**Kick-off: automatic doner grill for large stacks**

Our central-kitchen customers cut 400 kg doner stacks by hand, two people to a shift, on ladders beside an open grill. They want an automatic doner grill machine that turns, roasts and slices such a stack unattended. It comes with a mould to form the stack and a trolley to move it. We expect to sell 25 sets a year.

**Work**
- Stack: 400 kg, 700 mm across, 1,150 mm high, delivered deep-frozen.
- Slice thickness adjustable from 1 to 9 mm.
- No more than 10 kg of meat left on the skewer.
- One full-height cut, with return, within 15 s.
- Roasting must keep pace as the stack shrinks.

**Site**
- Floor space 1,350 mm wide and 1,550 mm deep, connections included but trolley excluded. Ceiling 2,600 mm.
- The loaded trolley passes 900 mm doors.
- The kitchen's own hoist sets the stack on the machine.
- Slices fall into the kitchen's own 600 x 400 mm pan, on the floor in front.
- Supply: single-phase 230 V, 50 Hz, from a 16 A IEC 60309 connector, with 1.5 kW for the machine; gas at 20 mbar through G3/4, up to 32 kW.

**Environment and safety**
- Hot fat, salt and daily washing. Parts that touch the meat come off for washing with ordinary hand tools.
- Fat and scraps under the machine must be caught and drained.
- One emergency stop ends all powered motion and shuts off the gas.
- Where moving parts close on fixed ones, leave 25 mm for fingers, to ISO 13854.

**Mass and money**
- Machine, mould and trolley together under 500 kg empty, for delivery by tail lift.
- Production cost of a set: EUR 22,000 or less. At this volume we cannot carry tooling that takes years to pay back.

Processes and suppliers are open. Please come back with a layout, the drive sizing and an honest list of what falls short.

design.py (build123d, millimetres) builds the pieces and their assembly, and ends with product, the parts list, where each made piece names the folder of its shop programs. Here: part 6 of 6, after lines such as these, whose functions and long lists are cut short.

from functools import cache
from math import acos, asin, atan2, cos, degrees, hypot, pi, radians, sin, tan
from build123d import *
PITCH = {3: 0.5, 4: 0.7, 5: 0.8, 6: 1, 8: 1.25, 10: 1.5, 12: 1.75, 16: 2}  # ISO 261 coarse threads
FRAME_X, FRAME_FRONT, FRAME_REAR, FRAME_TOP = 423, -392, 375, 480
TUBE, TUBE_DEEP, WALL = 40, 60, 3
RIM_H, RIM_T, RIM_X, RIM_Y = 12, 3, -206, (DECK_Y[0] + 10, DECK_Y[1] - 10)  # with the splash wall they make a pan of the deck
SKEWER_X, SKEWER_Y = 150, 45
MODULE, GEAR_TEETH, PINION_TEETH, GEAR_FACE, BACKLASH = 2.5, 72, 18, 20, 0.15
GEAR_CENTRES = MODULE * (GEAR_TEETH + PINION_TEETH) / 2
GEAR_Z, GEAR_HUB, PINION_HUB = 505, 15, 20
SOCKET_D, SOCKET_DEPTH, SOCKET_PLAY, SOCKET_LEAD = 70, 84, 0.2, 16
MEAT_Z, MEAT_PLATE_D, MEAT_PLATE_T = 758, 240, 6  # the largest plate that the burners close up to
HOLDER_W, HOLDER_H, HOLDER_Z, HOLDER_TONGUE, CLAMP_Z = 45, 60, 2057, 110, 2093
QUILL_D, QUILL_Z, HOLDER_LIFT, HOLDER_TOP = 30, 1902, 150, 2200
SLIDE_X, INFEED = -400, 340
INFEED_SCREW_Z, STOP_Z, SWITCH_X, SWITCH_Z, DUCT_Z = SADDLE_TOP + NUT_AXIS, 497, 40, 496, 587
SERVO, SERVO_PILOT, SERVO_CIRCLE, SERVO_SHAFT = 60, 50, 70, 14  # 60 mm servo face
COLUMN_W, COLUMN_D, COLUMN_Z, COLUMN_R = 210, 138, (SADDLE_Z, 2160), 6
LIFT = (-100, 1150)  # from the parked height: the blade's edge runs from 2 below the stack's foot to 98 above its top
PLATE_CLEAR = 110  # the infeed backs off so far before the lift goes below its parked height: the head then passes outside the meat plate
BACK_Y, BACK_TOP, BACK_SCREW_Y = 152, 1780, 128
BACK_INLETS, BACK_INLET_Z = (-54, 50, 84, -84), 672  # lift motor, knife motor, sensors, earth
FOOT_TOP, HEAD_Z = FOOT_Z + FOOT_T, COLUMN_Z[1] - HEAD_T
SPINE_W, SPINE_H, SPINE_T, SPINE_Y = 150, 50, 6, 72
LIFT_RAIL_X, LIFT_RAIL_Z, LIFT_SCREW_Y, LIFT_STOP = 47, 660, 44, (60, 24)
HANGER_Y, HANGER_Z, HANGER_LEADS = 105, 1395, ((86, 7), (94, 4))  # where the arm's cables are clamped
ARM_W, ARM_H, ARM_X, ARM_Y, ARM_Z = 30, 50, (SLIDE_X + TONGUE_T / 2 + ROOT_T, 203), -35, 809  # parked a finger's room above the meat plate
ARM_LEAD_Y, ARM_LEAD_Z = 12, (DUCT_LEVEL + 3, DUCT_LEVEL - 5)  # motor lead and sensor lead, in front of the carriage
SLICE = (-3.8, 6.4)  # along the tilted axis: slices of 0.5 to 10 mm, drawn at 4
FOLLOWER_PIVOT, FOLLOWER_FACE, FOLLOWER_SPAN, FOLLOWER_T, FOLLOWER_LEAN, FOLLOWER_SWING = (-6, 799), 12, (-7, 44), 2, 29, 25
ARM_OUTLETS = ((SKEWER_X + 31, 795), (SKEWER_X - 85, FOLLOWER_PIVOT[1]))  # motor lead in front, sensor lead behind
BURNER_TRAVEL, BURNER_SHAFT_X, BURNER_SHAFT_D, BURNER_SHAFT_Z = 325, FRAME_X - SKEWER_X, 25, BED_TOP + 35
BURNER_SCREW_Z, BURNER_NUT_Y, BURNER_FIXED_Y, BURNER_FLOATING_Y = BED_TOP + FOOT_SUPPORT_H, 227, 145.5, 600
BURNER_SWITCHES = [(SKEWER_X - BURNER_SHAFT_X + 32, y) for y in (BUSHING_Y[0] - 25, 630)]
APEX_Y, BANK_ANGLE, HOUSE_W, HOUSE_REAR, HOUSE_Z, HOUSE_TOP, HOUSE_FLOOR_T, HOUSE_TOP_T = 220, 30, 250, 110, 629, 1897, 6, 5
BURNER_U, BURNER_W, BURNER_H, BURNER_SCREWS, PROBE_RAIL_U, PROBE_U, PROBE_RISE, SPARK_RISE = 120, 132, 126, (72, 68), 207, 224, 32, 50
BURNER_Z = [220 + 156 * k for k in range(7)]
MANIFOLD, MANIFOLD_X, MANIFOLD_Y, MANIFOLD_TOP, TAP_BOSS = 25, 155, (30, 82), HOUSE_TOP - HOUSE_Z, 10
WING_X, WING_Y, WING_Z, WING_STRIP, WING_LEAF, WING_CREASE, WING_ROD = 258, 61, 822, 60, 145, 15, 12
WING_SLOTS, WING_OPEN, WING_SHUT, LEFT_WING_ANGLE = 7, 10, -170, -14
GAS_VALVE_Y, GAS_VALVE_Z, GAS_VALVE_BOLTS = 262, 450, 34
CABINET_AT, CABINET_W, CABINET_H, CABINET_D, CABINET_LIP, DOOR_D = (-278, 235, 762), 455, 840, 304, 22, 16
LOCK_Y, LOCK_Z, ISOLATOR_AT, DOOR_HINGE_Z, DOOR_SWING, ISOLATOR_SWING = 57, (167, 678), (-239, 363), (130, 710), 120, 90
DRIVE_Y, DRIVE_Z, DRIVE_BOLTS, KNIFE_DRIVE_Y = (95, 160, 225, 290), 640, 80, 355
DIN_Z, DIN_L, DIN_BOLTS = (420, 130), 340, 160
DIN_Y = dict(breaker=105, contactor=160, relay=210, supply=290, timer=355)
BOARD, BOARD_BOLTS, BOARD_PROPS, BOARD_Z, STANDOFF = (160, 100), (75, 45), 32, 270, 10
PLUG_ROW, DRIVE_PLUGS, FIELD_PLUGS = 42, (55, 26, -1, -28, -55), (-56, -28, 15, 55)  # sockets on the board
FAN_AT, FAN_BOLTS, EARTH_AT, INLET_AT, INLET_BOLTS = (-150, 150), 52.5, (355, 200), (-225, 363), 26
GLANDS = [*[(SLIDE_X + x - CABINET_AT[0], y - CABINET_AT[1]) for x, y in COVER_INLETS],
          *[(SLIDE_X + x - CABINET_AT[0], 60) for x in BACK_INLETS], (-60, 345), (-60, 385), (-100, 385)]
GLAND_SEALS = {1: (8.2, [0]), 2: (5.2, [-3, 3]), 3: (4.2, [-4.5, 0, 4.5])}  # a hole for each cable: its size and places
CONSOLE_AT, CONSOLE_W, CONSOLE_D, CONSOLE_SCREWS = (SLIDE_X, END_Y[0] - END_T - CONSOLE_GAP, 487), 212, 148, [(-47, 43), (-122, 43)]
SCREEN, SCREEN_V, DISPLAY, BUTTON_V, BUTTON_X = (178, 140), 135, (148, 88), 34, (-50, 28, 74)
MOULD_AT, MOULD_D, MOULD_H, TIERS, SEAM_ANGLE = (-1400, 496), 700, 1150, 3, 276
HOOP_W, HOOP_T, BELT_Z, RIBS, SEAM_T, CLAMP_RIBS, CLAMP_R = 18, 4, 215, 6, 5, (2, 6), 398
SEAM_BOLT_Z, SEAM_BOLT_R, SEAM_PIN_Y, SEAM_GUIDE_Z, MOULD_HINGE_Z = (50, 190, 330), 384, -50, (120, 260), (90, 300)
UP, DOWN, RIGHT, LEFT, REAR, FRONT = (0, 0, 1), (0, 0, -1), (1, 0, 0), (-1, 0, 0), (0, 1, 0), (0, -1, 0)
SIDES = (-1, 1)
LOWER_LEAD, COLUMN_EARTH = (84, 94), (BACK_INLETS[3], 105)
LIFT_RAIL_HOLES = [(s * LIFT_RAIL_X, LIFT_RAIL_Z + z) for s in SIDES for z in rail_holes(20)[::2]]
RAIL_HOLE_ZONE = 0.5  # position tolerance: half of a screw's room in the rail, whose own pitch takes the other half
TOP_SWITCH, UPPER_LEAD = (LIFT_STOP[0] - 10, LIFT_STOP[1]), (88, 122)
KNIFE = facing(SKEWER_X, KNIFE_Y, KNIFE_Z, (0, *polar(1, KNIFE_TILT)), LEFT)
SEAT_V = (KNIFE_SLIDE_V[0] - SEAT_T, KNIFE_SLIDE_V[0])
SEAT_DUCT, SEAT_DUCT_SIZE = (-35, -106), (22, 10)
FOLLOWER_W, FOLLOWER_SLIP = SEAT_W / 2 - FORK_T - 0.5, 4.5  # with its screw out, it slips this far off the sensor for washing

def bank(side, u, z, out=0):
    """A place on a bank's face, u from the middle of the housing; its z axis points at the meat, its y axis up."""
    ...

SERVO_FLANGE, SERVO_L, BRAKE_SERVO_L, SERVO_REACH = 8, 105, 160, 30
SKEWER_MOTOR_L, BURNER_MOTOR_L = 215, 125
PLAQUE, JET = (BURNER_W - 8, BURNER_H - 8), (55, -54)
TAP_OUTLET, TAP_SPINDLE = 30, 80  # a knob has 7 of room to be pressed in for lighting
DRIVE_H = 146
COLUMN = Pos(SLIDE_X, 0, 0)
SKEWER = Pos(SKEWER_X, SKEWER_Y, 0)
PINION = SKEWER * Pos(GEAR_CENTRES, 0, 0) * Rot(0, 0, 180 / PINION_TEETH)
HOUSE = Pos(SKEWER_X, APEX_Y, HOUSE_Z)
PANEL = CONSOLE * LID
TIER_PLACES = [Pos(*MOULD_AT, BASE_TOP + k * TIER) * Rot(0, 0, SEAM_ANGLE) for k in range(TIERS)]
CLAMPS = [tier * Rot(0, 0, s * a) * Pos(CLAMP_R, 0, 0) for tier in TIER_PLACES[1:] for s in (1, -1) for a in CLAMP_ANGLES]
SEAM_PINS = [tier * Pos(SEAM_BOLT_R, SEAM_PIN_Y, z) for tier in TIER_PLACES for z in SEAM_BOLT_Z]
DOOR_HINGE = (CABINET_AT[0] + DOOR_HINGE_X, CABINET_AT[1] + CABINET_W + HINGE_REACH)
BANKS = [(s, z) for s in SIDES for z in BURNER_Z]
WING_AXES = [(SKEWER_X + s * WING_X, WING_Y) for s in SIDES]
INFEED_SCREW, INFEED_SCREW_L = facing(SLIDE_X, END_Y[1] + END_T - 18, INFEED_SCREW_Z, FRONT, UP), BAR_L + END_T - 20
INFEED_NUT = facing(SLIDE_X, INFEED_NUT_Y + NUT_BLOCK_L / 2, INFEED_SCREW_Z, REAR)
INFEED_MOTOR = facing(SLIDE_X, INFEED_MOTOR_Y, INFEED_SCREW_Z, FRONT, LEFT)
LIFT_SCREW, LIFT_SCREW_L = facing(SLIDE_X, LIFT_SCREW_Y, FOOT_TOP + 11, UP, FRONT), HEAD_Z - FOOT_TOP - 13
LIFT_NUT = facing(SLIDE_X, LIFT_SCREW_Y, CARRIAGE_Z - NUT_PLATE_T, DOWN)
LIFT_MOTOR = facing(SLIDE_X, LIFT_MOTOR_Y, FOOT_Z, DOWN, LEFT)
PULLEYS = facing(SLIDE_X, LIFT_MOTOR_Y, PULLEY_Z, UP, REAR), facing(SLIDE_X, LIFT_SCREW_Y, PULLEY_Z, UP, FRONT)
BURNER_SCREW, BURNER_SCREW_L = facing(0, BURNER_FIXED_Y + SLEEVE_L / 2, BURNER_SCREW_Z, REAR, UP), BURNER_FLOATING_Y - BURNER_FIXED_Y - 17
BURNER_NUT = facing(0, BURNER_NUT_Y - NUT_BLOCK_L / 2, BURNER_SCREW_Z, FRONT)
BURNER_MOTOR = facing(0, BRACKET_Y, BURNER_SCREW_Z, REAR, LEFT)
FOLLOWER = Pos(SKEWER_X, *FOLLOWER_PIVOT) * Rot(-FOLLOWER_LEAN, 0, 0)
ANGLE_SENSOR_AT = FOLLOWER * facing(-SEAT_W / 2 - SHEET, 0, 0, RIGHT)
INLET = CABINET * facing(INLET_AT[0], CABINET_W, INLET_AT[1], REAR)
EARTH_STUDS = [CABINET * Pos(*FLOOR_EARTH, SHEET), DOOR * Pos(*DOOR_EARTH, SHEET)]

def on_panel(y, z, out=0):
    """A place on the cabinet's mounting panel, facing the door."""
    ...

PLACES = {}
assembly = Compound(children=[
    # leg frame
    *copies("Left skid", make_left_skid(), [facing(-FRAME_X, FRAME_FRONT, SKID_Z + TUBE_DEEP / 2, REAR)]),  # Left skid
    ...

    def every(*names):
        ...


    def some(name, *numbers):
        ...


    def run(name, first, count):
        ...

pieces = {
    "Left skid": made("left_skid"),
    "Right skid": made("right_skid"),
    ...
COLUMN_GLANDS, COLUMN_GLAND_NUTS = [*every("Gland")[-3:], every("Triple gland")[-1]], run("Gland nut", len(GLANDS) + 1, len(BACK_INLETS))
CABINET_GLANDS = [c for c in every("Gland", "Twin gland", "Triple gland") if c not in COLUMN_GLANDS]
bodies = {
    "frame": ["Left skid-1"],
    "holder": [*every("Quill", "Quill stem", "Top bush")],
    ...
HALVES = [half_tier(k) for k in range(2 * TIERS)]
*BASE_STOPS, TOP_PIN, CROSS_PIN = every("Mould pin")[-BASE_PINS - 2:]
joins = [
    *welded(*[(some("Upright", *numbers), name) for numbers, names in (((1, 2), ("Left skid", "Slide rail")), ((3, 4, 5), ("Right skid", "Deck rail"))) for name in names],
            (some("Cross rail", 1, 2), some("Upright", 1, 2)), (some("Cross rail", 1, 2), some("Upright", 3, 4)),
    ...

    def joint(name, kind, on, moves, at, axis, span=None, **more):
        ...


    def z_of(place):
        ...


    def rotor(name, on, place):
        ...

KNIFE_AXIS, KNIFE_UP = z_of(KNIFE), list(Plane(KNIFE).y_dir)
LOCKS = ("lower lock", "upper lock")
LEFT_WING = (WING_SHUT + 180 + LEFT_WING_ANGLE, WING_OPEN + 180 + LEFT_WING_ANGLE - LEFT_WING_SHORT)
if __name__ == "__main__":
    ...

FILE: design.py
    # The controller's limits: inside the rim of the meat plate the lift stops at its parked height, and while it cuts,
    # infeed and burners stand 135 apart at least, so that the arm passes in front of a wing at any setting.
    joints = [
        joint("infeed", "slide", "frame", "column", INFEED_NUT.position, FRONT, (0, INFEED)),
        rotor("infeed screw", "frame", INFEED_SCREW),
        joint("lift", "slide", "column", "arm", LIFT_NUT.position, UP, LIFT, after={"infeed": PLATE_CLEAR}),
        rotor("lift screw", "column", LIFT_SCREW),
        rotor("lift motor", "column", PULLEYS[0]),
        joint("slice", "slide", "arm", "head", KNIFE.position, KNIFE_AXIS, SLICE, holds_by=["Slice screw-1", "Slice nut-1"]),
        joint("slice screw", "hinge", "arm", "slice screw", PLACES["Slice screw"][0].position, KNIFE_AXIS, [-360 * s / PITCH[8] for s in SLICE[::-1]], holds_by=["Slice O-ring-1", "Seat lug-1"]),
        rotor("knife", "head", KNIFE),
        joint("follower", "hinge", "arm", "follower", FOLLOWER.position, RIGHT, (0, FOLLOWER_SWING), holds_by="load"),
        rotor("skewer", "frame", SKEWER * Pos(0, 0, GEAR_Z)),
        rotor("pinion", "frame", PINION * Pos(0, 0, GEAR_Z)),
        joint("burners", "slide", "frame", "burners", BURNER_NUT.position, REAR, (0, BURNER_TRAVEL)),
        rotor("burner screw", "frame", BURNER_SCREW),
        joint("left wing", "hinge", "burners", "left wing", (*WING_AXES[0], WING_Z), DOWN, LEFT_WING, after={"infeed": INFEED}, holds_by=["Friction washer-1", "Hinge lug-1"]),
        joint("right wing", "hinge", "burners", "right wing", (*WING_AXES[1], WING_Z), UP, (WING_SHUT, WING_OPEN), after={"infeed": INFEED}, holds_by=["Friction washer-2", "Hinge lug-2"]),
        joint("holder", "slide", "frame", "holder", (SKEWER_X, SKEWER_Y, HOLDER_Z), UP, (0, HOLDER_LIFT), holds_by=["Clamp lever-1", "Quill-1"]),
        joint("door", "hinge", "frame", "door", (*DOOR_HINGE, CABINET_AT[2] + DOOR_HINGE_Z[0]), DOWN, (0, DOOR_SWING), after=dict.fromkeys(LOCKS, 90)),
        joint("isolator", "hinge", "frame", "isolator", PLACES["Isolator handle"][0].position, FRONT, (0, ISOLATOR_SWING), holds_by=["Isolator handle-1", "Isolator plate-1"]),
        # the locks turn a quarter turn between stops of their own, not all round
        *[joint(name, "hinge", "door", name, place.position, RIGHT, holds_by=[f"Lock cam-{k + 1}", "Cabinet body-1"]) for k, (name, place) in enumerate(zip(LOCKS, PLACES["Lock insert"]))],
    ]

    stops = [{"joint": name, "at": at, "between": pair} for name, at, *pair in [
        ("infeed", 0, "Saddle-1", "Buffer-2"), ("infeed", INFEED, "Saddle-1", "Buffer-1"), ("lift", LIFT[0], "Lift nut plate-1", "Buffer-3"), ("lift", LIFT[1], "Lift carriage-1", "Buffer-4"),
        *[("slice", at, "Slice nut-1", "Head seat-1") for at in SLICE], *[("follower", at, "Follower-1", "Follower stop-1") for at in (0, FOLLOWER_SWING)],
        ("burners", 0, "Ball bushing-1", "Stop ring-1"), ("burners", BURNER_TRAVEL, "Ball bushing-2", "Stop ring-2"),
        *[("left wing", at, "Left wing stop-1", "Hinge block-1") for at in LEFT_WING], *[("right wing", at, "Wing stop-1", "Hinge block-2") for at in (WING_SHUT, WING_OPEN)],
        ("holder", 0, "Quill stem-1", "Holder block-1"), ("holder", HOLDER_LIFT, "Quill-1", "Holder block-1"),
        ("door", 0, "Door seal-1", "Cabinet body-1"), ("door", DOOR_SWING, "Door hinge eye-1", "Door hinge pin-1"),
        *[("isolator", at, "Isolator handle-1", "Isolator plate-1") for at in (0, ISOLATOR_SWING)]]]

    INFEED_LEAD, LIFT_LEAD, BURNER_LEAD = 5, 20, 4
    couples = [
        {"follows": "infeed screw", "drive": "infeed", "ratio": -360 / INFEED_LEAD, "between": ["Infeed screw-1", "Infeed nut-1"], "unit": True},
        {"follows": "lift screw", "drive": "lift", "ratio": -360 / LIFT_LEAD, "between": ["Lift screw-1", "Lift nut-1"], "unit": True},
        {"follows": "lift motor", "drive": "lift screw", "between": ["Motor pulley-1", "Screw pulley-1"], "belt": "Belt-1"},
        {"follows": "slice", "drive": "slice screw", "ratio": -PITCH[8] / 360, "between": ["Slice nut-1", "Slice screw-1"]},
        {"follows": "pinion", "drive": "skewer", "ratio": -GEAR_TEETH / PINION_TEETH, "between": ["Pinion-1", "Gear-1"]},
        {"follows": "burner screw", "drive": "burners", "ratio": -360 / BURNER_LEAD, "between": ["Burner screw-1", "Burner nut-1"], "unit": True},
    ]

    # At the joints the gearmotors give: skewer 0.64 N m x 100 x 4 x 0.88 = 225 N m; burners 0.32 N m x 20 x 0.95 on a lead of 4 at 0.35 = 3300 N. Their drives are set lower.
    drives = [
        {"joint": "infeed", "by": ["Infeed motor-1", "Infeed motor shaft-1"], "rated": 700, "peak": 2100, "speed": 200},  # steered by the follower; its torque is limited to 150 N at the meat
        {"joint": "lift", "by": ["Lift motor-1", "Lift motor shaft-1"], "rated": 680, "peak": 2000, "speed": 300, "brake": True},  # 900 rpm, three quarters of what the screw may turn
        {"joint": "knife", "by": ["Knife motor-1", "Knife motor shaft-1"], "rated": 0.43, "peak": 1.2, "speed": 24000},
        {"joint": "skewer", "by": ["Skewer motor-1", "Skewer motor shaft-1"], "rated": 150, "peak": 200, "speed": 45},
        {"joint": "burners", "by": ["Burner motor-1", "Burner motor shaft-1"], "rated": 2000, "peak": 3000, "speed": 10},
    ]

    def copies_of(items):
        """A name stands for all its copies."""
        return [c for item in ([items] if isinstance(items, str) else items) for c in (every(item) if item in PLACES else [item])]

    def put(items, way=None, travel=60, **more):
        return [{"put": copies_of(items), **({"from": list(way), "travel": travel} if way else {}), **more}]

    def axial(items, travel=30, sense=1, axis="z_dir"):
        """Each copy comes along its own axis; those that come the same way share a step."""
        ways = {}
        for c in copies_of(items):
            name, _, number = c.rpartition("-")
            ways.setdefault(tuple(round(sense * v, 6) + 0 for v in getattr(Plane(PLACES[name][int(number) - 1]), axis)), []).append(c)
        return [step for way, same in ways.items() for step in put(same, way, travel)]

    def built(name, steps, way=None, travel=60, **more):
        """Builds a group aside, and puts it in."""
        return [{"group": name, "steps": steps}, *put([f"@{name}"], way, travel, **more)]

    def against(way):
        return [-v for v in way]

    # Set screws, studs and the screws of the wings' pivots and the knife motor go in with thread locker; gas threads with sealant.
    # Cut edges that a hand meets are broken 0.2 to 0.5 before the pieces are joined: small sheet pieces are tumbled, large ones brushed.
    # For washing, follower, guard, blade and motor cover come off, and the head unplugs and lifts off the two screws of its slice nut.
    leg_frame = [
        *put("Left skid"), *put(some("Cross rail", 1, 2), UP), *put("Right skid", RIGHT), *put("Upright", UP), *put(["Slide rail", "Deck rail"], UP), *put(some("Cross rail", 3, 4), UP, 80),
        *put("Bearer", REAR), *put("Valve nut bar", REAR, 170), *axial(["Rail cap", "Bearer cap"]), *put("Foot boss", DOWN), *put("Levelling foot", DOWN, 80), *put("Slide pad", UP), *put("Bed plate", UP), *put("Deck post", UP),
        *put("Post", UP, 80), *axial("Post cap"), *put("Top arm rear", FRONT), *put("Top arm", FRONT, 80), *put("Stiffener", UP), *put("Screw boss", UP), *put("Guide plate", UP), *put("Cabinet bar", LEFT),
        *axial("Cabinet stud"), *put("Guide block", UP), *axial("Guide washer"), *axial("Guide screw")]

    skewer_drive = [
        *built("spindle unit", [
            *put("Spindle housing"), *axial("Spindle bearing cup"),
            *built("spindle", [*put("Spindle"), *put(["Spindle bearing cone-1"], DOWN, 100)], UP, 120),
            *put(["Spindle bearing cone-2"], DOWN), *put("Spindle nut", DOWN), *put("Spindle seal", UP, 260), *put("Spindle cap", DOWN), *axial("Spindle cap screw")], UP, 120),
        *axial("Housing screw"), *put("Gear key", RIGHT, 15), *put("Gear", UP, 250), *axial("Gear set screw"),
        *built("skewer motor", [
            *put("Skewer motor plate"), *put("Motor dowel", UP), *put(["Skewer motor", "Skewer motor shaft"], DOWN), *axial("Skewer motor screw"), *put("Pinion", UP), *axial("Pinion set screw")],
            path=[[0, 0, -100], [0, -500, 0]]),
        *put("Motor plate screw", path=[[0, 0, -260], [0, -600, 0]]), *put(run("Spacer", 5, 2), UP), *put("Gear guard", UP, 270), *axial("Gear guard screw", 90)]

    burner_slide = [
        *put(some("Shaft support", 1, 3), UP), *put("Burner shaft", REAR), *put(some("Stop ring", 1, 3), REAR, 635), *put(some("Ball bushing", 1, 3), REAR, 635), *put(some("Ball bushing", 2, 4), REAR, 470),
        *put(some("Stop ring", 2, 4), REAR), *put(some("Shaft support", 2, 4), REAR), *axial("Shaft support screw", 80), *axial("Shaft set screw"),
        *built("burner screw", [
            *put(["Burner screw", "Burner nut"]), *put(["Nut block-2"], REAR, 450), *axial(run("Feed nut screw", 5, 4)), *put(["Burner fixed support", "Burner fixed rings"], FRONT, 70), *put(["Screw lock nut-3"], FRONT),
            *put(["Burner floating support", "Burner floating ring"], REAR), *put("Burner coupling", FRONT), *axial(["Coupling set screw-3"])], UP),
        *axial("Burner support screw", 50),
        *built("burner motor", [*put("Burner motor bracket"), *put(["Burner motor", "Burner motor shaft"], FRONT), *axial("Burner motor screw")], FRONT, 30),
        *axial(["Coupling set screw-4"]), *built("coupling guard", [*put("Burner coupling guard"), *put("Bracket nut", UP)], UP), *axial("Bracket screw"),
        *axial(some("Limit switch", 4, 5), 60, -1), *axial(some("Switch nut", 4, 5), 45),
        *built("bridge", [*put("Burner bridge"), *put("Burner fin", UP)], UP), *axial(["Bushing screw", "Burner nut block screw"])]

    infeed = [
        *built("infeed", [
            *put("Rear end plate"), *put("Rail bar", FRONT), *axial(run("Rail bar screw", 5, 4), 40), *put("Infeed rail", DOWN), *axial("Infeed rail screw", 40), *axial(["Limit switch-1"], 60, -1), *axial(["Switch nut-1"]),
            *put(some("Infeed block", 2, 4), FRONT, 570), *put(some("Infeed block", 1, 3), FRONT, 470), *axial(["Buffer-2"]),
            *built("infeed screw", [*put(["Infeed screw", "Infeed nut"]), *put(["Nut block-1"], FRONT, 500), *axial(run("Feed nut screw", 1, 4))], FRONT, 80),
            *put(["Fixed support-1", "Fixed support rings-1"], REAR, 70), *axial(run("Fixed support screw", 1, 4)), *put(["Screw lock nut-1"], REAR),
            *built("saddle", [*put("Saddle"), *put("Saddle dowel", UP)], DOWN), *axial(["Saddle screw", "Infeed nut block screw"]),
            *axial(["End plate grommet-2"]), *put("Cable tube", FRONT),
            *built("front end", [*put("Front end plate"), *put(["Floating support-1", "Floating support ring-1"], REAR), *axial([*run("Floating support screw", 1, 4), "Buffer-1", "End plate grommet-1"]),
                                 *axial(["Limit switch-6"], 60, -1), *axial(["Switch nut-6"])], FRONT),
            *axial(run("Rail bar screw", 1, 4), 40), *put("Infeed coupling", REAR), *axial(["Coupling set screw-1"]), *put("Coupling guard", REAR, 70),
            *built("infeed motor", [*put("Infeed motor plate"), *put(["Infeed motor", "Infeed motor shaft"], REAR), *axial(run("Servo screw", 1, 4)), *axial("Spacer screw", 90), *put(run("Spacer", 1, 4), FRONT, 80)], REAR),
            *axial(["Coupling set screw-2"])], UP),
        *axial("Pad screw"), *built("slide cover", [*put("Slide cover"), *axial("Grommet")], UP, 150), *axial("Slide cover screw")]

    column = [
        *built("column", [
            *put("Column foot"), *put("Column cheek", DOWN), *put("Spine", UP), *put("Spine rib", REAR), *put("Lift rail", FRONT), *axial("Lift rail screw"),
            *put(some("Lift block", 1, 3), UP, 1480), *put(some("Lift block", 2, 4), UP, 1390), *axial(["Buffer-3", "Foot grommet", "Column earth screw", "Cable clamp"]),
            *axial(["Limit switch-2"], 60, -1), *axial(["Switch nut-2", "Cable clamp screw"]),
            *put(["Fixed support-2", "Fixed support rings-2"], UP), *axial(run("Fixed support screw", 5, 4)),
            *built("carriage", [*put(["Lift screw", "Lift nut"]), *put("Lift nut plate", UP, 1500), *axial("Lift nut screw"), *put("Lift carriage", FRONT), *axial("Nut plate screw")], path=[[0, 0, 60], [0, -90, 0]],
                   aside=dict.fromkeys(every("Lift block"), [0, 0, 100])),
            *axial("Carriage screw", 50), *put(["Screw lock nut-2"], DOWN), *put("Pulley key", FRONT, 10),
            *built("tongue", [*put("Tongue"), *put("Tongue flange", UP)], FRONT), *axial("Tongue screw", 40), *axial("Lead clamp"), *axial("Lead clamp screw"),
            *built("column head", [
                *put("Column head"), *put("Top beam", UP), *put("Strip nut bar", REAR, 375), *put(["Beam cap-1"], FRONT), *put(["Beam cap-2"], REAR), *put("Guide strip", DOWN), *axial("Guide strip screw"),
                *put(["Floating support-2", "Floating support ring-2"], DOWN), *axial([*run("Floating support screw", 5, 4), "Buffer-4", "Head grommet"]), *axial(["Limit switch-3"], 60), *axial(["Switch nut-3"])], UP),
            *axial("Head screw", 40),
            *built("lift motor", [*put("Lift motor plate"), *put(["Lift motor", "Lift motor shaft"], UP), *axial(run("Servo screw", 5, 4))], REAR, 80), *axial("Lift plate washer"), *axial("Lift plate screw"),
            *put(["Motor pulley", "Screw pulley"], DOWN, 30), *axial("Pulley set screw", 40), *put("Belt", in_place="wound"),  # an endless belt, slipped on with the motor slack
            *built("column shell", [*put("Column shell"), *put(["Slot lip-1"], path=[[8.5, 0, 0], [0, -30, 0]]), *put(["Slot lip-2"], path=[[-8.5, 0, 0], [0, -30, 0]])], FRONT, 160), *axial("Shell screw"),
            *built("column back", [*put("Column back"), *axial(COLUMN_GLANDS), *axial(COLUMN_GLAND_NUTS)], REAR), *axial("Column back screw"), *put("Column upper back", REAR, 30), *axial("Upper back screw")],
            path=[[0, 0, 135], [-300, 0, 0]]),
        *put("Cheek screw", path=[[0, 0, -110], [0, -600, 0]]), *axial("Shell foot screw")]

    deck = [
        *built("deck", [*put("Deck"), *put(["Deck collar", "Deck rim"], UP), *put("Deck side rim", UP), *put("Splash wall", RIGHT), *put(some("Slot rim", 1, 3), UP), *put(some("Slot rim", 2, 4), UP), *put("Drain pipe", DOWN)],
               path=[[0, 0, 180], [25, 0, 0], [0, 0, 105], [1000, 0, 0]]), *axial("Deck screw seal"), *axial("Deck screw"),
        *put("Umbrella", UP, 150), *axial("Umbrella set screw"), *axial("Drive pin", 70), *put("Drip tray", path=[[0, 0, RIM_H + 1], [0, -450, 0]])]

    burners = [
        *built("burner housing", [
            *put("Burner floor"), *built("gas pipes", [*put("Gas header"), *put("Manifold", UP), *axial(["Manifold cap", "Tap boss", "Gas nipple"])], UP),
            *[step for k, name in enumerate(("Left burner shell", "Right burner shell")) for step in built(name.lower(), [*put(name), *axial(run("Probe nut", 2 * len(BURNER_Z) * k + 1, 2 * len(BURNER_Z))), *put([f"Probe rail-{k + 1}"], FRONT)], UP)],
            *put("Burner top", UP), *put("Hood", UP), *put("Hinge block", UP), *put("Wing bush", UP),
            *[step for k, s in enumerate(SIDES) for step in put([c for name in ("Burner box", "Burner plaque") for c in run(name, len(BURNER_Z) * k + 1, len(BURNER_Z))], z_of(bank(s, 0, 0)))],
            *axial("Burner box screw", 15), *axial(["Thermocouple", "Spark electrode"]), *axial(["Burner tap", "Tap knob"], 100), *put("Burner back", REAR), *axial("Burner back screw")], REAR, 700),
        *axial("Fin screw"),
        *[step for k, name in enumerate(("left wing", "right wing")) for step in built(name, [*put([f"Wing rod-{k + 1}"]), *put(bodies[name][:1], DOWN, 30), *put([f"Wing-{k + 1}"], RIGHT)], path=[[0, 0, 20], [0, -60, 0]])],
        *put("Friction washer", UP), *put("Hinge lug", UP), *axial("Hinge lug screw"), *put("Wing spring washer", UP), *axial("Wing pivot screw"),
        *put("Gas valve", path=[[0, 0, -40], [-100, 0, 0]]), *axial("Gas valve screw")]

    skewer = [
        *put("Holder block", RIGHT, 120), *axial("Wing screw"), *built("quill", [*put("Quill"), *put("Top bush", DOWN)], DOWN, 80),
        *built("skewer", [*put("Skewer socket"), *put("Skewer rod", UP), *put("Meat plate", UP, 1200), *put("Skewer tip", UP)], path=[[0, 0, SOCKET_DEPTH + 3], [0, -300, 0]],
               aside=dict.fromkeys(every("Quill", "Top bush"), [0, 0, HOLDER_LIFT])),
        *put("Quill stem", UP), *axial("Clamp lever")]

    knife = [
        *built("knife arm", [
            *put("Knife arm"), *axial("Arm cap"), *put("Arm root", LEFT), *put("Arm gusset", REAR), *put("Head fork", UP, 80), *put("Head seat", KNIFE_UP), *put("Seat lug", against(KNIFE_UP)),
            *axial("Arm dowel"), *axial("Arm grommet", 10), *put("Slot liner", KNIFE_UP, 15), *put("Follower stop", LEFT), *put("Follower", path=[[FOLLOWER_SLIP, 0, 0], [0, 60, 0]]),
            *put("Sensor shield", REAR), *put(["Angle sensor", "Angle sensor shaft"], LEFT, 80), *put("Follower screw", RIGHT),
            *built("knife head", [
                *built("knife spindle", [
                    *put("Knife housing"), *put(["Knife bearing outer-1", "Knife bearing inner-1"], KNIFE_AXIS), *put("Knife seal", KNIFE_AXIS),
                    *put("Arbor", KNIFE_AXIS, 70),  # a tube through the housing's open back bears the inner ring
                    *put(["Knife bearing outer-2", "Knife bearing inner-2"], against(KNIFE_AXIS)),  # a sleeve presses on both rings, with the arbor and the housing backed
                    *put("Arbor circlip", against(KNIFE_AXIS))]),
                *put("Knife slide", against(KNIFE_AXIS)), *put(["Knife motor", "Knife motor shaft"], against(KNIFE_AXIS), 100), *axial("Arbor set screw", 20),
                *put("Guard back", KNIFE_AXIS, 70), *axial("Knife motor screw", 70), *put("Blade", KNIFE_AXIS), *axial("Blade screw"), *put("Blade guard", KNIFE_AXIS, 70), *axial("Guard screw", 15)], KNIFE_UP),
            *axial("Slice nut", 30, -1), *axial("Slice nut screw"), *built("slice screw", [*put("Slice screw"), *axial("Slice O-ring", 50)], against(KNIFE_AXIS)),
            *put("Slice screw clip", against(KNIFE_UP), 15), *put("Motor cover", KNIFE_UP, 100), *axial("Cover knob")], path=[[10, 0, 0], [0, -150, 0]]),
        *axial("Arm screw", 40)]

    cabinet = [
        *built("cabinet", [
            *put("Cabinet body"), *axial(["Door hinge nut", "Panel stud"]), *put("Cabinet floor", DOWN), *put("Cabinet roof", UP), *put("Cabinet sill", LEFT), *axial(["Weld stud-1"]), *axial(["Earth nut-2"]),
            *axial(CABINET_GLANDS), *axial(run("Gland nut", 1, len(GLANDS))), *put("Fan", FRONT), *axial("Vent filter"), *axial("Fan screw")], LEFT),
        *put("Cabinet bolt seal", LEFT), *put("Cabinet nut", LEFT), *put("Panel spacer", LEFT),
        *built("panel", [
            *put("Mounting panel"), *put(["Standoff", "Earth stud", "Panel nut"], RIGHT), *put(["Earth nut-1", "DIN rail", "Servo drive", "Knife drive", "Control board"], LEFT), *axial(["DIN rail screw", "Drive screw", "Board screw"]),
            *put(["Circuit breaker"], path=[[0, -80, 0]]), *put(["Contactor"], path=[[0, 280, 0]]), *put(["Safety relay"], path=[[0, 220, 0]]), *put(["Power supply"], path=[[0, 170, 0]]), *put(["Gas timer"], path=[[0, 70, 0]]), *put(["Terminal strip"], path=[[0, 290, 0]])], LEFT, 300),
        *axial("Panel stud nut"), *put(["Isolator plate", "Isolator handle"], path=[[0, -30, 0], [-120, 0, 0]]), *put("Isolator switch", REAR, 30), *put("Mains inlet", REAR), *axial("Inlet screw"),
        *built("door", [*put("Door"), *put("Seal frame", RIGHT), *put("Door hinge eye", REAR), *axial(["Weld stud-2"]), *axial(["Earth nut-3"]),
                        *put("Door seal", RIGHT), *put(["Lock body", "Lock insert"], LEFT), *put("Lock nut", RIGHT), *put("Lock cam", RIGHT), *axial("Lock cam screw")],
               path=[[0, 12, 0], [-100, 0, 0]]),
        *put("Hinge gasket", REAR), *put("Door hinge pin", DOWN, 40), *axial("Door hinge screw")]

    PANEL_UP = z_of(PANEL)
    console = [
        *built("console back", [*put("Console back"), *put("Console floor", FRONT), *put("Console spacer", REAR), *axial(["Console grommet", "Switch grommet"])], FRONT), *axial("Console screw", 45),
        *built("console", [
            *put("Console shell"), *put("Console lid", UP), *put(["Screen case", "Display"], PANEL_UP), *put("Screen clip", against(PANEL_UP)), *axial("Screen screw"),
            *put("Stop disc", PANEL_UP), *put(["Stop button", "Start button", "Halt button"], PANEL_UP), *put("Contact block", against(PANEL_UP))], FRONT, 160),
        *axial("Console shell screw")]

    def half_steps(k):
        h, side = HALVES[k], Plane(TIER_PLACES[0]).y_dir * (-1 if k % 2 else 1)
        steps = [*put([h["shell"]]), *put([*h["hoops"], h["belt"]], side), *axial(h["ribs"], axis="x_dir"), *put(h["bars"], -side)]
        if k % 2:
            steps += [*axial(h["lugs"], axis="x_dir"), *put(h["guides"], side)]
        return steps

    def bolt_steps(pins, bolts):
        return [step for pin, bolt in zip(pins, bolts) for step in built(bolt.lower(), [*put([pin]), *axial([bolt], axis="y_dir")], (PLACES["Mould pin"][int(pin.split("-")[1]) - 1].position - Vector(*MOULD_AT)).project_to_plane(Plane.XY).normalized())]

    def tier_steps(tier):
        across = Plane(TIER_PLACES[0]).y_dir
        return [*built(f"half {2 * tier + 1}", half_steps(2 * tier)), *built(f"half {2 * tier + 2}", half_steps(2 * tier + 1), -across),
                *put(run("Hinge pin half", 2 * tier + 1, 2) + run("Hinge eye half", 2 * tier + 1, 2), -Plane(TIER_PLACES[0]).x_dir),
                *put(HALVES[2 * tier + 1]["seam_bolts"], Plane(TIER_PLACES[0]).x_dir, 30), *put(HALVES[2 * tier + 1]["seam_pins"], path=[[0, 0, 29], list(Plane(TIER_PLACES[0]).x_dir * 30)]),
                *axial(run("Wing nut", len(SEAM_BOLT_Z) * tier + 1, len(SEAM_BOLT_Z)))]

    def clamp_steps(tier):
        count = 2 * len(CLAMP_RIBS)
        return [*[step for h in HALVES[2 * tier:2 * tier + 2] for step in bolt_steps(h["clamp_pins"], h["clamp_bolts"])],
                *[step for k in range(count * tier, count * (tier + 1)) for step in put([f"Wing nut-{len(SEAM_PINS) + k + 1}"], path=[[0, 0, 35], list(Plane(CLAMPS[k]).x_dir * 60)])]]

    mould = built("trolley", [
        *put(["Trolley side-1"]), *put(some("Trolley side", 2, 4), UP), *put(["Trolley side-3"], UP), *put("Trolley beam", UP), *put("Trolley arm", UP), *put("Trolley post", UP), *put("Mould base", UP), *put(BASE_STOPS, UP),
        *put("Castor plate", DOWN), *put(["Castor fork", "Castor wheel"], DOWN), *axial("Castor screw", 12),
        *[step for tier in range(TIERS) for step in built(f"tier {tier + 1}", tier_steps(tier), UP) + (clamp_steps(tier - 1) if tier else [])], *put([TOP_PIN], UP), *put([CROSS_PIN], UP)], LEFT, 300)

    def cable(d, *runs, finish="black rubber"):
        """Each run is a body and the corners of the cable's way on it, which are rounded; between two runs it hangs in a loop."""
        through = []
        for body, *points in runs:
            points = [Vector(p) for p in points]
            ways = [(b - a).normalized() for a, b in zip(points, points[1:])]
            stations = [(points[0], ways[0])]
            for corner, before, after in zip(points[1:], ways, ways[1:]):
                setback = 3.1 * d * tan(radians(before.get_angle(after)) / 2)
                stations += [(corner - before * setback, before), (corner + after * setback, after)]
            through += [[body, list(at), list(way)] for at, way in [*stations, (points[-1], ways[-1])]]
        return {"d": d, "finish": finish, "through": through}

    def at(place, x=0, y=0, z=0):
        return (place * Pos(x, y, z)).position

    def in_column(*points):
        return [at(COLUMN, *p) for p in points]

    def in_house(*points):
        return [at(HOUSE, *p) if isinstance(p, tuple) else at(HOUSE * p) for p in points]

    def on_wall(y, z, out):
        return at(on_panel(y, z, out))

    def plug(motor, side, length):
        """The way into a servo's angled plug."""
        return [at(motor, side / 2 + 8, 0, z - length) for z in (66, 48)]

    def from_drive(y, gland, depth=140, lane=175):
        """From a drive's plug down to a gland, and through it."""
        x, back = [a + b for a, b in zip(GLANDS[gland], CABINET_AT)]
        return [on_wall(y + 15, DRIVE_Z - 50, depth), on_wall(y + 15, DRIVE_Z - 50, lane), on_wall(y + 15, 330, lane), on_wall(back - CABINET_AT[1], 130, lane), (x, back, CABINET_AT[2] + 45)]

    def from_terminal(y, gland, aside=0):
        x, back = [a + b for a, b in zip(GLANDS[gland], CABINET_AT)]
        return [on_wall(y, DIN_Z[1] - 28, 20), on_wall(y, DIN_Z[1] - 60, 20), (x + aside, back, CABINET_AT[2] + 45)]

    def below(gland, z, aside=0):
        return CABINET_AT[0] + GLANDS[gland][0] + aside, CABINET_AT[1] + GLANDS[gland][1], z

    def inlet(k, y, aside=0):
        return SLIDE_X + BACK_INLETS[k] + aside, y, BACK_INLET_Z

    def wire(d, *points, finish="black rubber"):
        return cable(d, ("frame", *[on_wall(*p) if isinstance(p, tuple) else p for p in points]), finish=finish)

    LOOP_Z, LOOP_Y, ARM_LOOP_Z, UNDER_Z, BEHIND = (710, 620), 450, 752, 420, BACK_Y + 35
    TWIN, TRIPLE = GLAND_SEALS[2][1], GLAND_SEALS[3][1]
    (KNIFE_LEAD, _), (SENSOR_LEAD, _) = HANGER_LEADS
    EARTH = "#9ac83c rubber"
    KNIFE_DUCT, SENSOR_DUCT = ARM_LEAD_Z
    (KNIFE_OUTLET, KNIFE_OUTLET_Z), (SENSOR_OUTLET, SENSOR_OUTLET_Z) = ARM_OUTLETS
    GAS_OUT, GAS_IN = (-FRAME_X - TUBE / 2 - 24, GAS_VALVE_Y, GAS_VALVE_Z - 70), at(PLACES["Gas nipple"][0], z=24)

    def to_column(k, aside=0):
        """The loop that gives the column its travel."""
        x, y, _ = below(3 + k, 0, aside)
        return [(x, y, LOOP_Z[0]), *[(x, LOOP_Y, z) for z in LOOP_Z], (x, LOOP_Y - 60, LOOP_Z[1])]

    def to_arm(x, z):
        """The loop beside the carriage that gives the arm its travel, and the way through clamp and tongue."""
        return in_column((x, HANGER_Y, ARM_LOOP_Z + 60), (x, HANGER_Y, ARM_LOOP_Z), (x, ARM_LEAD_Y, ARM_LOOP_Z), (x, ARM_LEAD_Y, z), (0, ARM_LEAD_Y, z), (0, ARM_Y, z), (100, ARM_Y, z))

    def to_console(aside, z):
        return [(SLIDE_X + aside, 300, z), (SLIDE_X + aside, CONSOLE_AT[1] - 40, z)]

    def gas_pipe(side, z):
        y, jet, level = MANIFOLD_Y[side < 0], bank(side, BURNER_U, z + JET[0], JET[1]).position, z + JET[0] + 30
        x, between = MANIFOLD_X + MANIFOLD / 2 + TAP_BOSS + TAP_OUTLET, sum(MANIFOLD_Y) / 2
        way = [(x, y, level)] if side > 0 else [(x, y, z), (x, between, level), (60, between, level)]
        return cable(6, ("burners", *in_house((x, y, z - 24), *way, (jet.X, jet.Y, level), tuple(jet))), finish="copper")

    def flame_lead(side, z):
        y, x, between = MANIFOLD_Y[side < 0], HOUSE_W - 20, sum(MANIFOLD_Y) / 2
        way = [(x, -20, z - 40)] if side > 0 else [(-200, between, z), (x, between, z - 40)]
        return cable(2, ("burners", *in_house(*[bank(side, PROBE_U, z + PROBE_RISE, out) for out in (-8, -40)], *way, (x, y - 11, z - 40))), finish="copper")

    def spark_lead(side, z):
        y, x, between = MANIFOLD_Y[side < 0], HOUSE_W - 20, sum(MANIFOLD_Y) / 2
        way = [] if side > 0 else [(-200, between, z + 25), (x, between, z - 15)]
        return cable(2, ("burners", *in_house(*[bank(side, PROBE_U, z + SPARK_RISE, out) for out in (-8, -40)], *way, (x, y, z - 15), (x, y, z - 29))))

    # Supply rails
    #   230 V 50 Hz, 10 A: inlet > isolator > breaker > safety contactor > the four servo drives (900 W in all); the breaker also feeds the power supply
    #   24 V, 20 A from the power supply: through the contactor's other two poles to the knife drive (7.5 A, 20 A peak); by the terminals to the control board (2 A with brake and gas valve), touch panel, safety relay and fan
    #   earth: inlet > stud on the mounting panel > a stud each on the cabinet's floor and door, and a screw on the column's foot
    # Drivers and inputs
    #   skewer, infeed, lift and burner servos: one servo drive each (2.8 A, 9 A peak); a hybrid cable carries phases, earth, encoder and the lift's brake
    #   knife motor: knife drive; one cable carries phases and Hall sensors; the arm's two leads are drawn in before the arm is screwed on, and get their plugs afterwards
    #   control board: step, direction and enable to the drives; their absolute positions and torques come back by RS-485, so no axis is homed
    #   the five drives' ready contacts lie in series, so one that trips or is unplugged stops all; the lift drive's own output releases its brake
    #   inputs for six limit switches, start, halt and the follower's angle sensor
    #   emergency stop: two channels to the safety relay, which drops the contactor (power of all five drives) and the 24 V of the knife drive's enable, the brake and the gas valve; the start button resets it
    #   gas valve: through the timer, which opens it only after 90 s, when the thermocouples have shut the taps of burners that went out
    cables = [
        cable(8, ("frame", *from_drive(DRIVE_Y[2], 0), below(0, INFEED_SCREW_Z), (SLIDE_X - 52, 400, INFEED_SCREW_Z), at(INFEED_MOTOR, SERVO / 2 + 8, 0, -SERVO_L), at(INFEED_MOTOR, SERVO / 2 + 8, 0, 22 - SERVO_L))),
        cable(4, ("frame", *from_terminal(215, 1), below(1, SWITCH_Z), (SLIDE_X + SWITCH_X, 400, SWITCH_Z), at(PLACES["Limit switch"][0], z=-50))),
        cable(4, ("frame", *from_terminal(225, 1, TRIPLE[0]), below(1, GAS_VALVE_Z + 38, TRIPLE[0]), (GAS_OUT[0], 330, GAS_VALVE_Z + 38), (GAS_OUT[0], GAS_VALVE_Y + 17, GAS_VALVE_Z + 38))),
        cable(4, ("frame", *from_terminal(235, 1, TRIPLE[2]), below(1, DUCT_Z + 4, TRIPLE[2]), *to_console(0, DUCT_Z + 4), *[at(PLACES["Limit switch"][5], z=z) for z in (-95, -50)])),
        *[cable(5, ("frame", *from_terminal(y, 2, aside), below(2, DUCT_Z - 1, aside), *to_console(aside, DUCT_Z - 1), *[at(PANEL, *p) for p in end]))
          for y, aside, end in zip((245, 255), TWIN, ([(BUTTON_X[0], BUTTON_V, z) for z in (-70, -43.5)], [(0, SCREEN_V, z) for z in (-60, -28)]))],
        *[cable(3, ("frame", *[at(PANEL, x, BUTTON_V, z) for x, z in ((a + 8, -43.5), (a + 8, -60), (b - 8, -60), (b - 8, -43.5))])) for a, b in zip(BUTTON_X, BUTTON_X[1:])],
        cable(8, ("frame", *from_drive(DRIVE_Y[0], 3), *to_column(0)),
              ("column", inlet(0, BEHIND), inlet(0, 122), at(COLUMN, BACK_INLETS[0], 122, 706), *plug(LIFT_MOTOR, SERVO, BRAKE_SERVO_L))),
        cable(6, ("frame", on_wall(*EARTH_AT, 8), on_wall(*EARTH_AT, 70), on_wall(60, 110, 189), below(6, CABINET_AT[2] + 45), *to_column(3)),
              ("column", inlet(3, BEHIND), inlet(3, 135), at(COLUMN, COLUMN_EARTH[0], COLUMN_EARTH[1] + 5, FOOT_TOP + 4)), finish=EARTH),
        cable(7, ("frame", *from_drive(KNIFE_DRIVE_Y, 4, 105, 195), *to_column(1)),
              ("column", inlet(1, BEHIND), inlet(1, 126), *in_column((BACK_INLETS[1], 134, HANGER_Z + 55), (KNIFE_LEAD, 134, HANGER_Z + 85), (KNIFE_LEAD, HANGER_Y, HANGER_Z + 35), (KNIFE_LEAD, HANGER_Y, HANGER_Z - 15))),
              ("arm", *to_arm(KNIFE_LEAD, KNIFE_DUCT), (SENSOR_OUTLET, ARM_Y, ARM_Z), (KNIFE_OUTLET - 60, ARM_Y + 8, KNIFE_OUTLET_Z), (KNIFE_OUTLET, ARM_Y + 8, KNIFE_OUTLET_Z),
               at(KNIFE, SEAT_DUCT[0], -79.5, SEAT_DUCT[1]), at(KNIFE, SEAT_DUCT[0], SEAT_V[0] - 4, SEAT_DUCT[1])),
              ("head", *[at(KNIFE, SEAT_DUCT[0], v, SEAT_DUCT[1]) for v in (-14, -10)])),
        cable(4, ("frame", *from_terminal(135, 5), *to_column(2)),
              ("column", inlet(2, BEHIND), inlet(2, 136), *in_column((SENSOR_LEAD, 142, HANGER_Z + 115), (SENSOR_LEAD, HANGER_Y, HANGER_Z + 115), (SENSOR_LEAD, HANGER_Y, HANGER_Z - 15))),
              ("arm", *to_arm(SENSOR_LEAD, SENSOR_DUCT), (SENSOR_OUTLET, ARM_Y, SENSOR_OUTLET_Z), (SENSOR_OUTLET, *FOLLOWER_PIVOT), at(ANGLE_SENSOR_AT, z=-20))),
        cable(4, ("frame", *from_terminal(145, 5, TRIPLE[0]), *to_column(2, TRIPLE[0])),
              ("column", inlet(2, BEHIND, TRIPLE[0]), inlet(2, 130, TRIPLE[0]), inlet(2, LOWER_LEAD[1]), *in_column((*LOWER_LEAD, 615), (*LIFT_STOP, 615)), at(PLACES["Limit switch"][1], z=-50))),
        cable(4, ("frame", *from_terminal(155, 5, TRIPLE[2]), *to_column(2, TRIPLE[2])),
              ("column", inlet(2, BEHIND, TRIPLE[2]), inlet(2, UPPER_LEAD[1], TRIPLE[2]), *in_column((*UPPER_LEAD, COLUMN_Z[1] + 30), (*TOP_SWITCH, COLUMN_Z[1] + 30)), at(PLACES["Limit switch"][2], z=-50))),
        cable(8, ("frame", *from_drive(DRIVE_Y[1], 7, lane=215), below(7, UNDER_Z), (SKEWER_X + GEAR_CENTRES, 380, UNDER_Z), (SKEWER_X + GEAR_CENTRES, 105, UNDER_Z), (SKEWER_X + GEAR_CENTRES, 105, 365), *plug(PLACES["Skewer motor"][0], SERVO, SKEWER_MOTOR_L))),
        cable(7, ("frame", *from_drive(DRIVE_Y[3], 8), below(8, UNDER_Z - 10), (-200, 300, UNDER_Z - 10), (-200, 300, BURNER_SCREW_Z), (-200, 25, BURNER_SCREW_Z), at(BURNER_MOTOR, 28, 0, -49), at(BURNER_MOTOR, 28, 0, 48 - BURNER_MOTOR_L))),
        *[cable(5, ("frame", *from_terminal(y, 9, aside), below(9, UNDER_Z - 20, aside), (*switch, UNDER_Z - 20), at(place, z=-50))) for y, aside, switch, place in zip((305, 315), TWIN, BURNER_SWITCHES, PLACES["Limit switch"][3:])],
        # inside the cabinet, by y, z and the distance from the panel
        wire(8, at(INLET, z=-22), at(PLACES["Isolator switch"][0], z=-60)),
        wire(6, at(PLACES["Isolator switch"][0], 0, -27, -40), (42, 300, 220), (DIN_Y["breaker"], 300, 30), (DIN_Y["breaker"], DIN_Z[0] - 42.5, 30)),
        wire(4, at(INLET, 10, 12, -22), at(INLET, 10, 12, -60), (*EARTH_AT, 60), (*EARTH_AT, 8), finish=EARTH),
        wire(4, (*EARTH_AT, 8), (*EARTH_AT, 50), at(EARTH_STUDS[0], z=70), at(EARTH_STUDS[0], z=8), finish=EARTH),
        cable(4, ("frame", at(EARTH_STUDS[0], z=8), at(EARTH_STUDS[0], z=60), at(EARTH_STUDS[0], -30, 0, 90)), ("door", at(EARTH_STUDS[1], z=50), at(EARTH_STUDS[1], z=8)), finish=EARTH),
        wire(6, (DIN_Y["breaker"] + 8, DIN_Z[0] + 42.5, 30), (DIN_Y["breaker"] + 8, 490, 30), (DIN_Y["contactor"], 490, 30), (DIN_Y["contactor"], DIN_Z[0] + 39, 30)),
        wire(6, (DIN_Y["breaker"] - 8, DIN_Z[0] + 42.5, 30), (DIN_Y["breaker"] - 8, 510, 30), (DIN_Y["supply"], 510, 30), (DIN_Y["supply"], DIN_Z[0] + 62.5, 30)),
        *[wire(5, (DIN_Y["contactor"], DIN_Z[0] + 22.5, 80), (DIN_Y["contactor"], 500, 80), (y, 530, 80), (y, DRIVE_Z - DRIVE_H / 2, 80)) for y in (*DRIVE_Y, KNIFE_DRIVE_Y)],
        wire(6, (DIN_Y["supply"] + 30, DIN_Z[0] + 62.5, 50), (DIN_Y["supply"] + 30, 525, 50), (DIN_Y["contactor"] + 12, 525, 50), (DIN_Y["contactor"] + 12, DIN_Z[0] + 39, 50)),
        wire(4, (DIN_Y["timer"], DIN_Z[0] - 45, 30), (DIN_Y["timer"], 320, 30), (329, 260, 30), (329, DIN_Z[1] + 28, 30)),
        wire(3, (CABINET_W / 2 - FIELD_PLUGS[3] - 5, BOARD_Z - PLUG_ROW, 12), (CABINET_W / 2 - FIELD_PLUGS[3] - 5, BOARD_Z - PLUG_ROW, 160), (DRIVE_Y[0], DRIVE_Z + 40, 160), (DRIVE_Y[0], DRIVE_Z + 40, 130)),
        *[wire(3, *[(y, DRIVE_Z + 40, out) for y, out in ((a + 8, 130), (a + 8, 150), (b, 150), (b, 130))]) for a, b in zip(DRIVE_Y, DRIVE_Y[1:])],
        wire(5, (DIN_Y["supply"] + 30, DIN_Z[0] - 62.5, 25), (DIN_Y["supply"] + 30, DIN_Z[1] + 28, 25)),
        wire(3, (DIN_Y["relay"] - 5, DIN_Z[0] - 50, 40), (DIN_Y["relay"] - 5, 350, 40), (DIN_Y["contactor"], 350, 40), (DIN_Y["contactor"], DIN_Z[0] - 39, 40)),
        wire(5, (DIN_Y["relay"] + 5, DIN_Z[0] - 50, 60), (DIN_Y["relay"] + 5, 200, 60), (DIN_Y["relay"] + 5, 180, 25), (DIN_Y["relay"] + 5, DIN_Z[1] + 28, 25)),
        wire(3, at(PLACES["Fan"][0], 55, 0, 25), at(PLACES["Fan"][0], 55, 0, 60), (325, DIN_Z[1], 90), (325, DIN_Z[1], 48)),
        *[wire(5, (y, BOARD_Z - PLUG_ROW, 12), (y, BOARD_Z - PLUG_ROW, 30), (y, DIN_Z[1] + 28, 30)) for y in [CABINET_W / 2 - x for x in FIELD_PLUGS]],
        *[wire(4, (CABINET_W / 2 - x, BOARD_Z + PLUG_ROW, 12), (CABINET_W / 2 - x, BOARD_Z + PLUG_ROW, 150), (y - 8, DRIVE_Z - 110, 150), (y - 8, DRIVE_Z - 110, 90), (y - 8, DRIVE_Z - DRIVE_H / 2, 90))
          for x, y in zip(DRIVE_PLUGS, (*DRIVE_Y, KNIFE_DRIVE_Y))],
        # gas: a hose from the valve to the burners, a pipe from each tap to its jet, a lead from each thermocouple and each spark electrode to its tap; each burner is lit by hand, at its knob
        cable(20, ("frame", GAS_OUT, (*GAS_OUT[:2], 315), (-330, GAS_VALVE_Y, 315), (-150, 420, 385), (GAS_IN.X, 600, 385), (GAS_IN.X, 790, 385), (GAS_IN.X, 790, 520)), ("burners", GAS_IN + Vector(0, 20), GAS_IN), finish="stainless steel"),
        *[gas_pipe(*b) for b in BANKS], *[flame_lead(*b) for b in BANKS], *[spark_lead(*b) for b in BANKS],
    ]

    product = {
        "name": "Doner grilling and slicing robot", "yearly": 25,
        "pieces": pieces, "bodies": bodies, "joins": joins, "joints": joints, "stops": stops, "couples": couples, "drives": drives, "cables": cables,
        "bends": [[lip, "Tongue-1"] for lip in every("Slot lip")],
        "tolerances": {"Spine": {"general": "ISO 2768-mK", "datums": [[0, 0, SPINE_W], [0, SPINE_T / 2, 0], [SPINE_W / 2, SPINE_H / 2, SPINE_W]],  # the rails' face, the foot, a flange
                                 "features": [{"at": [x, SPINE_T / 2, z - FOOT_TOP], "position": RAIL_HOLE_ZONE} for x, z in LIFT_RAIL_HOLES]}},
        "tools": [{"on": "Blade-1", "at": list(KNIFE.position), "payload_kg": 5}, {"on": "Meat plate-1", "at": [SKEWER_X, SKEWER_Y, MEAT_Z], "payload_kg": 400}],
        "order": [*leg_frame, *skewer_drive, *burner_slide, *infeed, *column, *deck, *skewer, *burners, *knife, *cabinet, *console, *mould],
        "beside": every("Castor wheel", "Castor fork", "Castor screw", "Castor plate", "Trolley side", "Trolley beam", "Trolley arm", "Trolley post", "Mould base"),
        "carries": [{"on": ["Meat plate-1"], "newtons": 3920}],
        "show": [{"move": {"infeed": 220, "burners": 220}, "seconds": 1}, {"move": {"lift": 1100, "knife": 1440, "skewer": 30}, "seconds": 1.4}, {"move": {"infeed": 180, "knife": 2160}, "seconds": 0.4},
                 {"move": {"lift": LIFT[0], "knife": 5040}, "seconds": 1.8, "steady": True}, {"move": {"lift": 0, "knife": 5400}, "seconds": 0.4},
                 {"move": {"infeed": 0, "burners": 0, "skewer": 90, "knife": 5760}, "seconds": 1}],
        "spec": {"grams": 430000,
                 "volts": 230, "watts": 1500,
                 "hot": {**dict.fromkeys(every("Burner plaque"), 850), **dict.fromkeys(every("Burner box"), 280)}},
    }
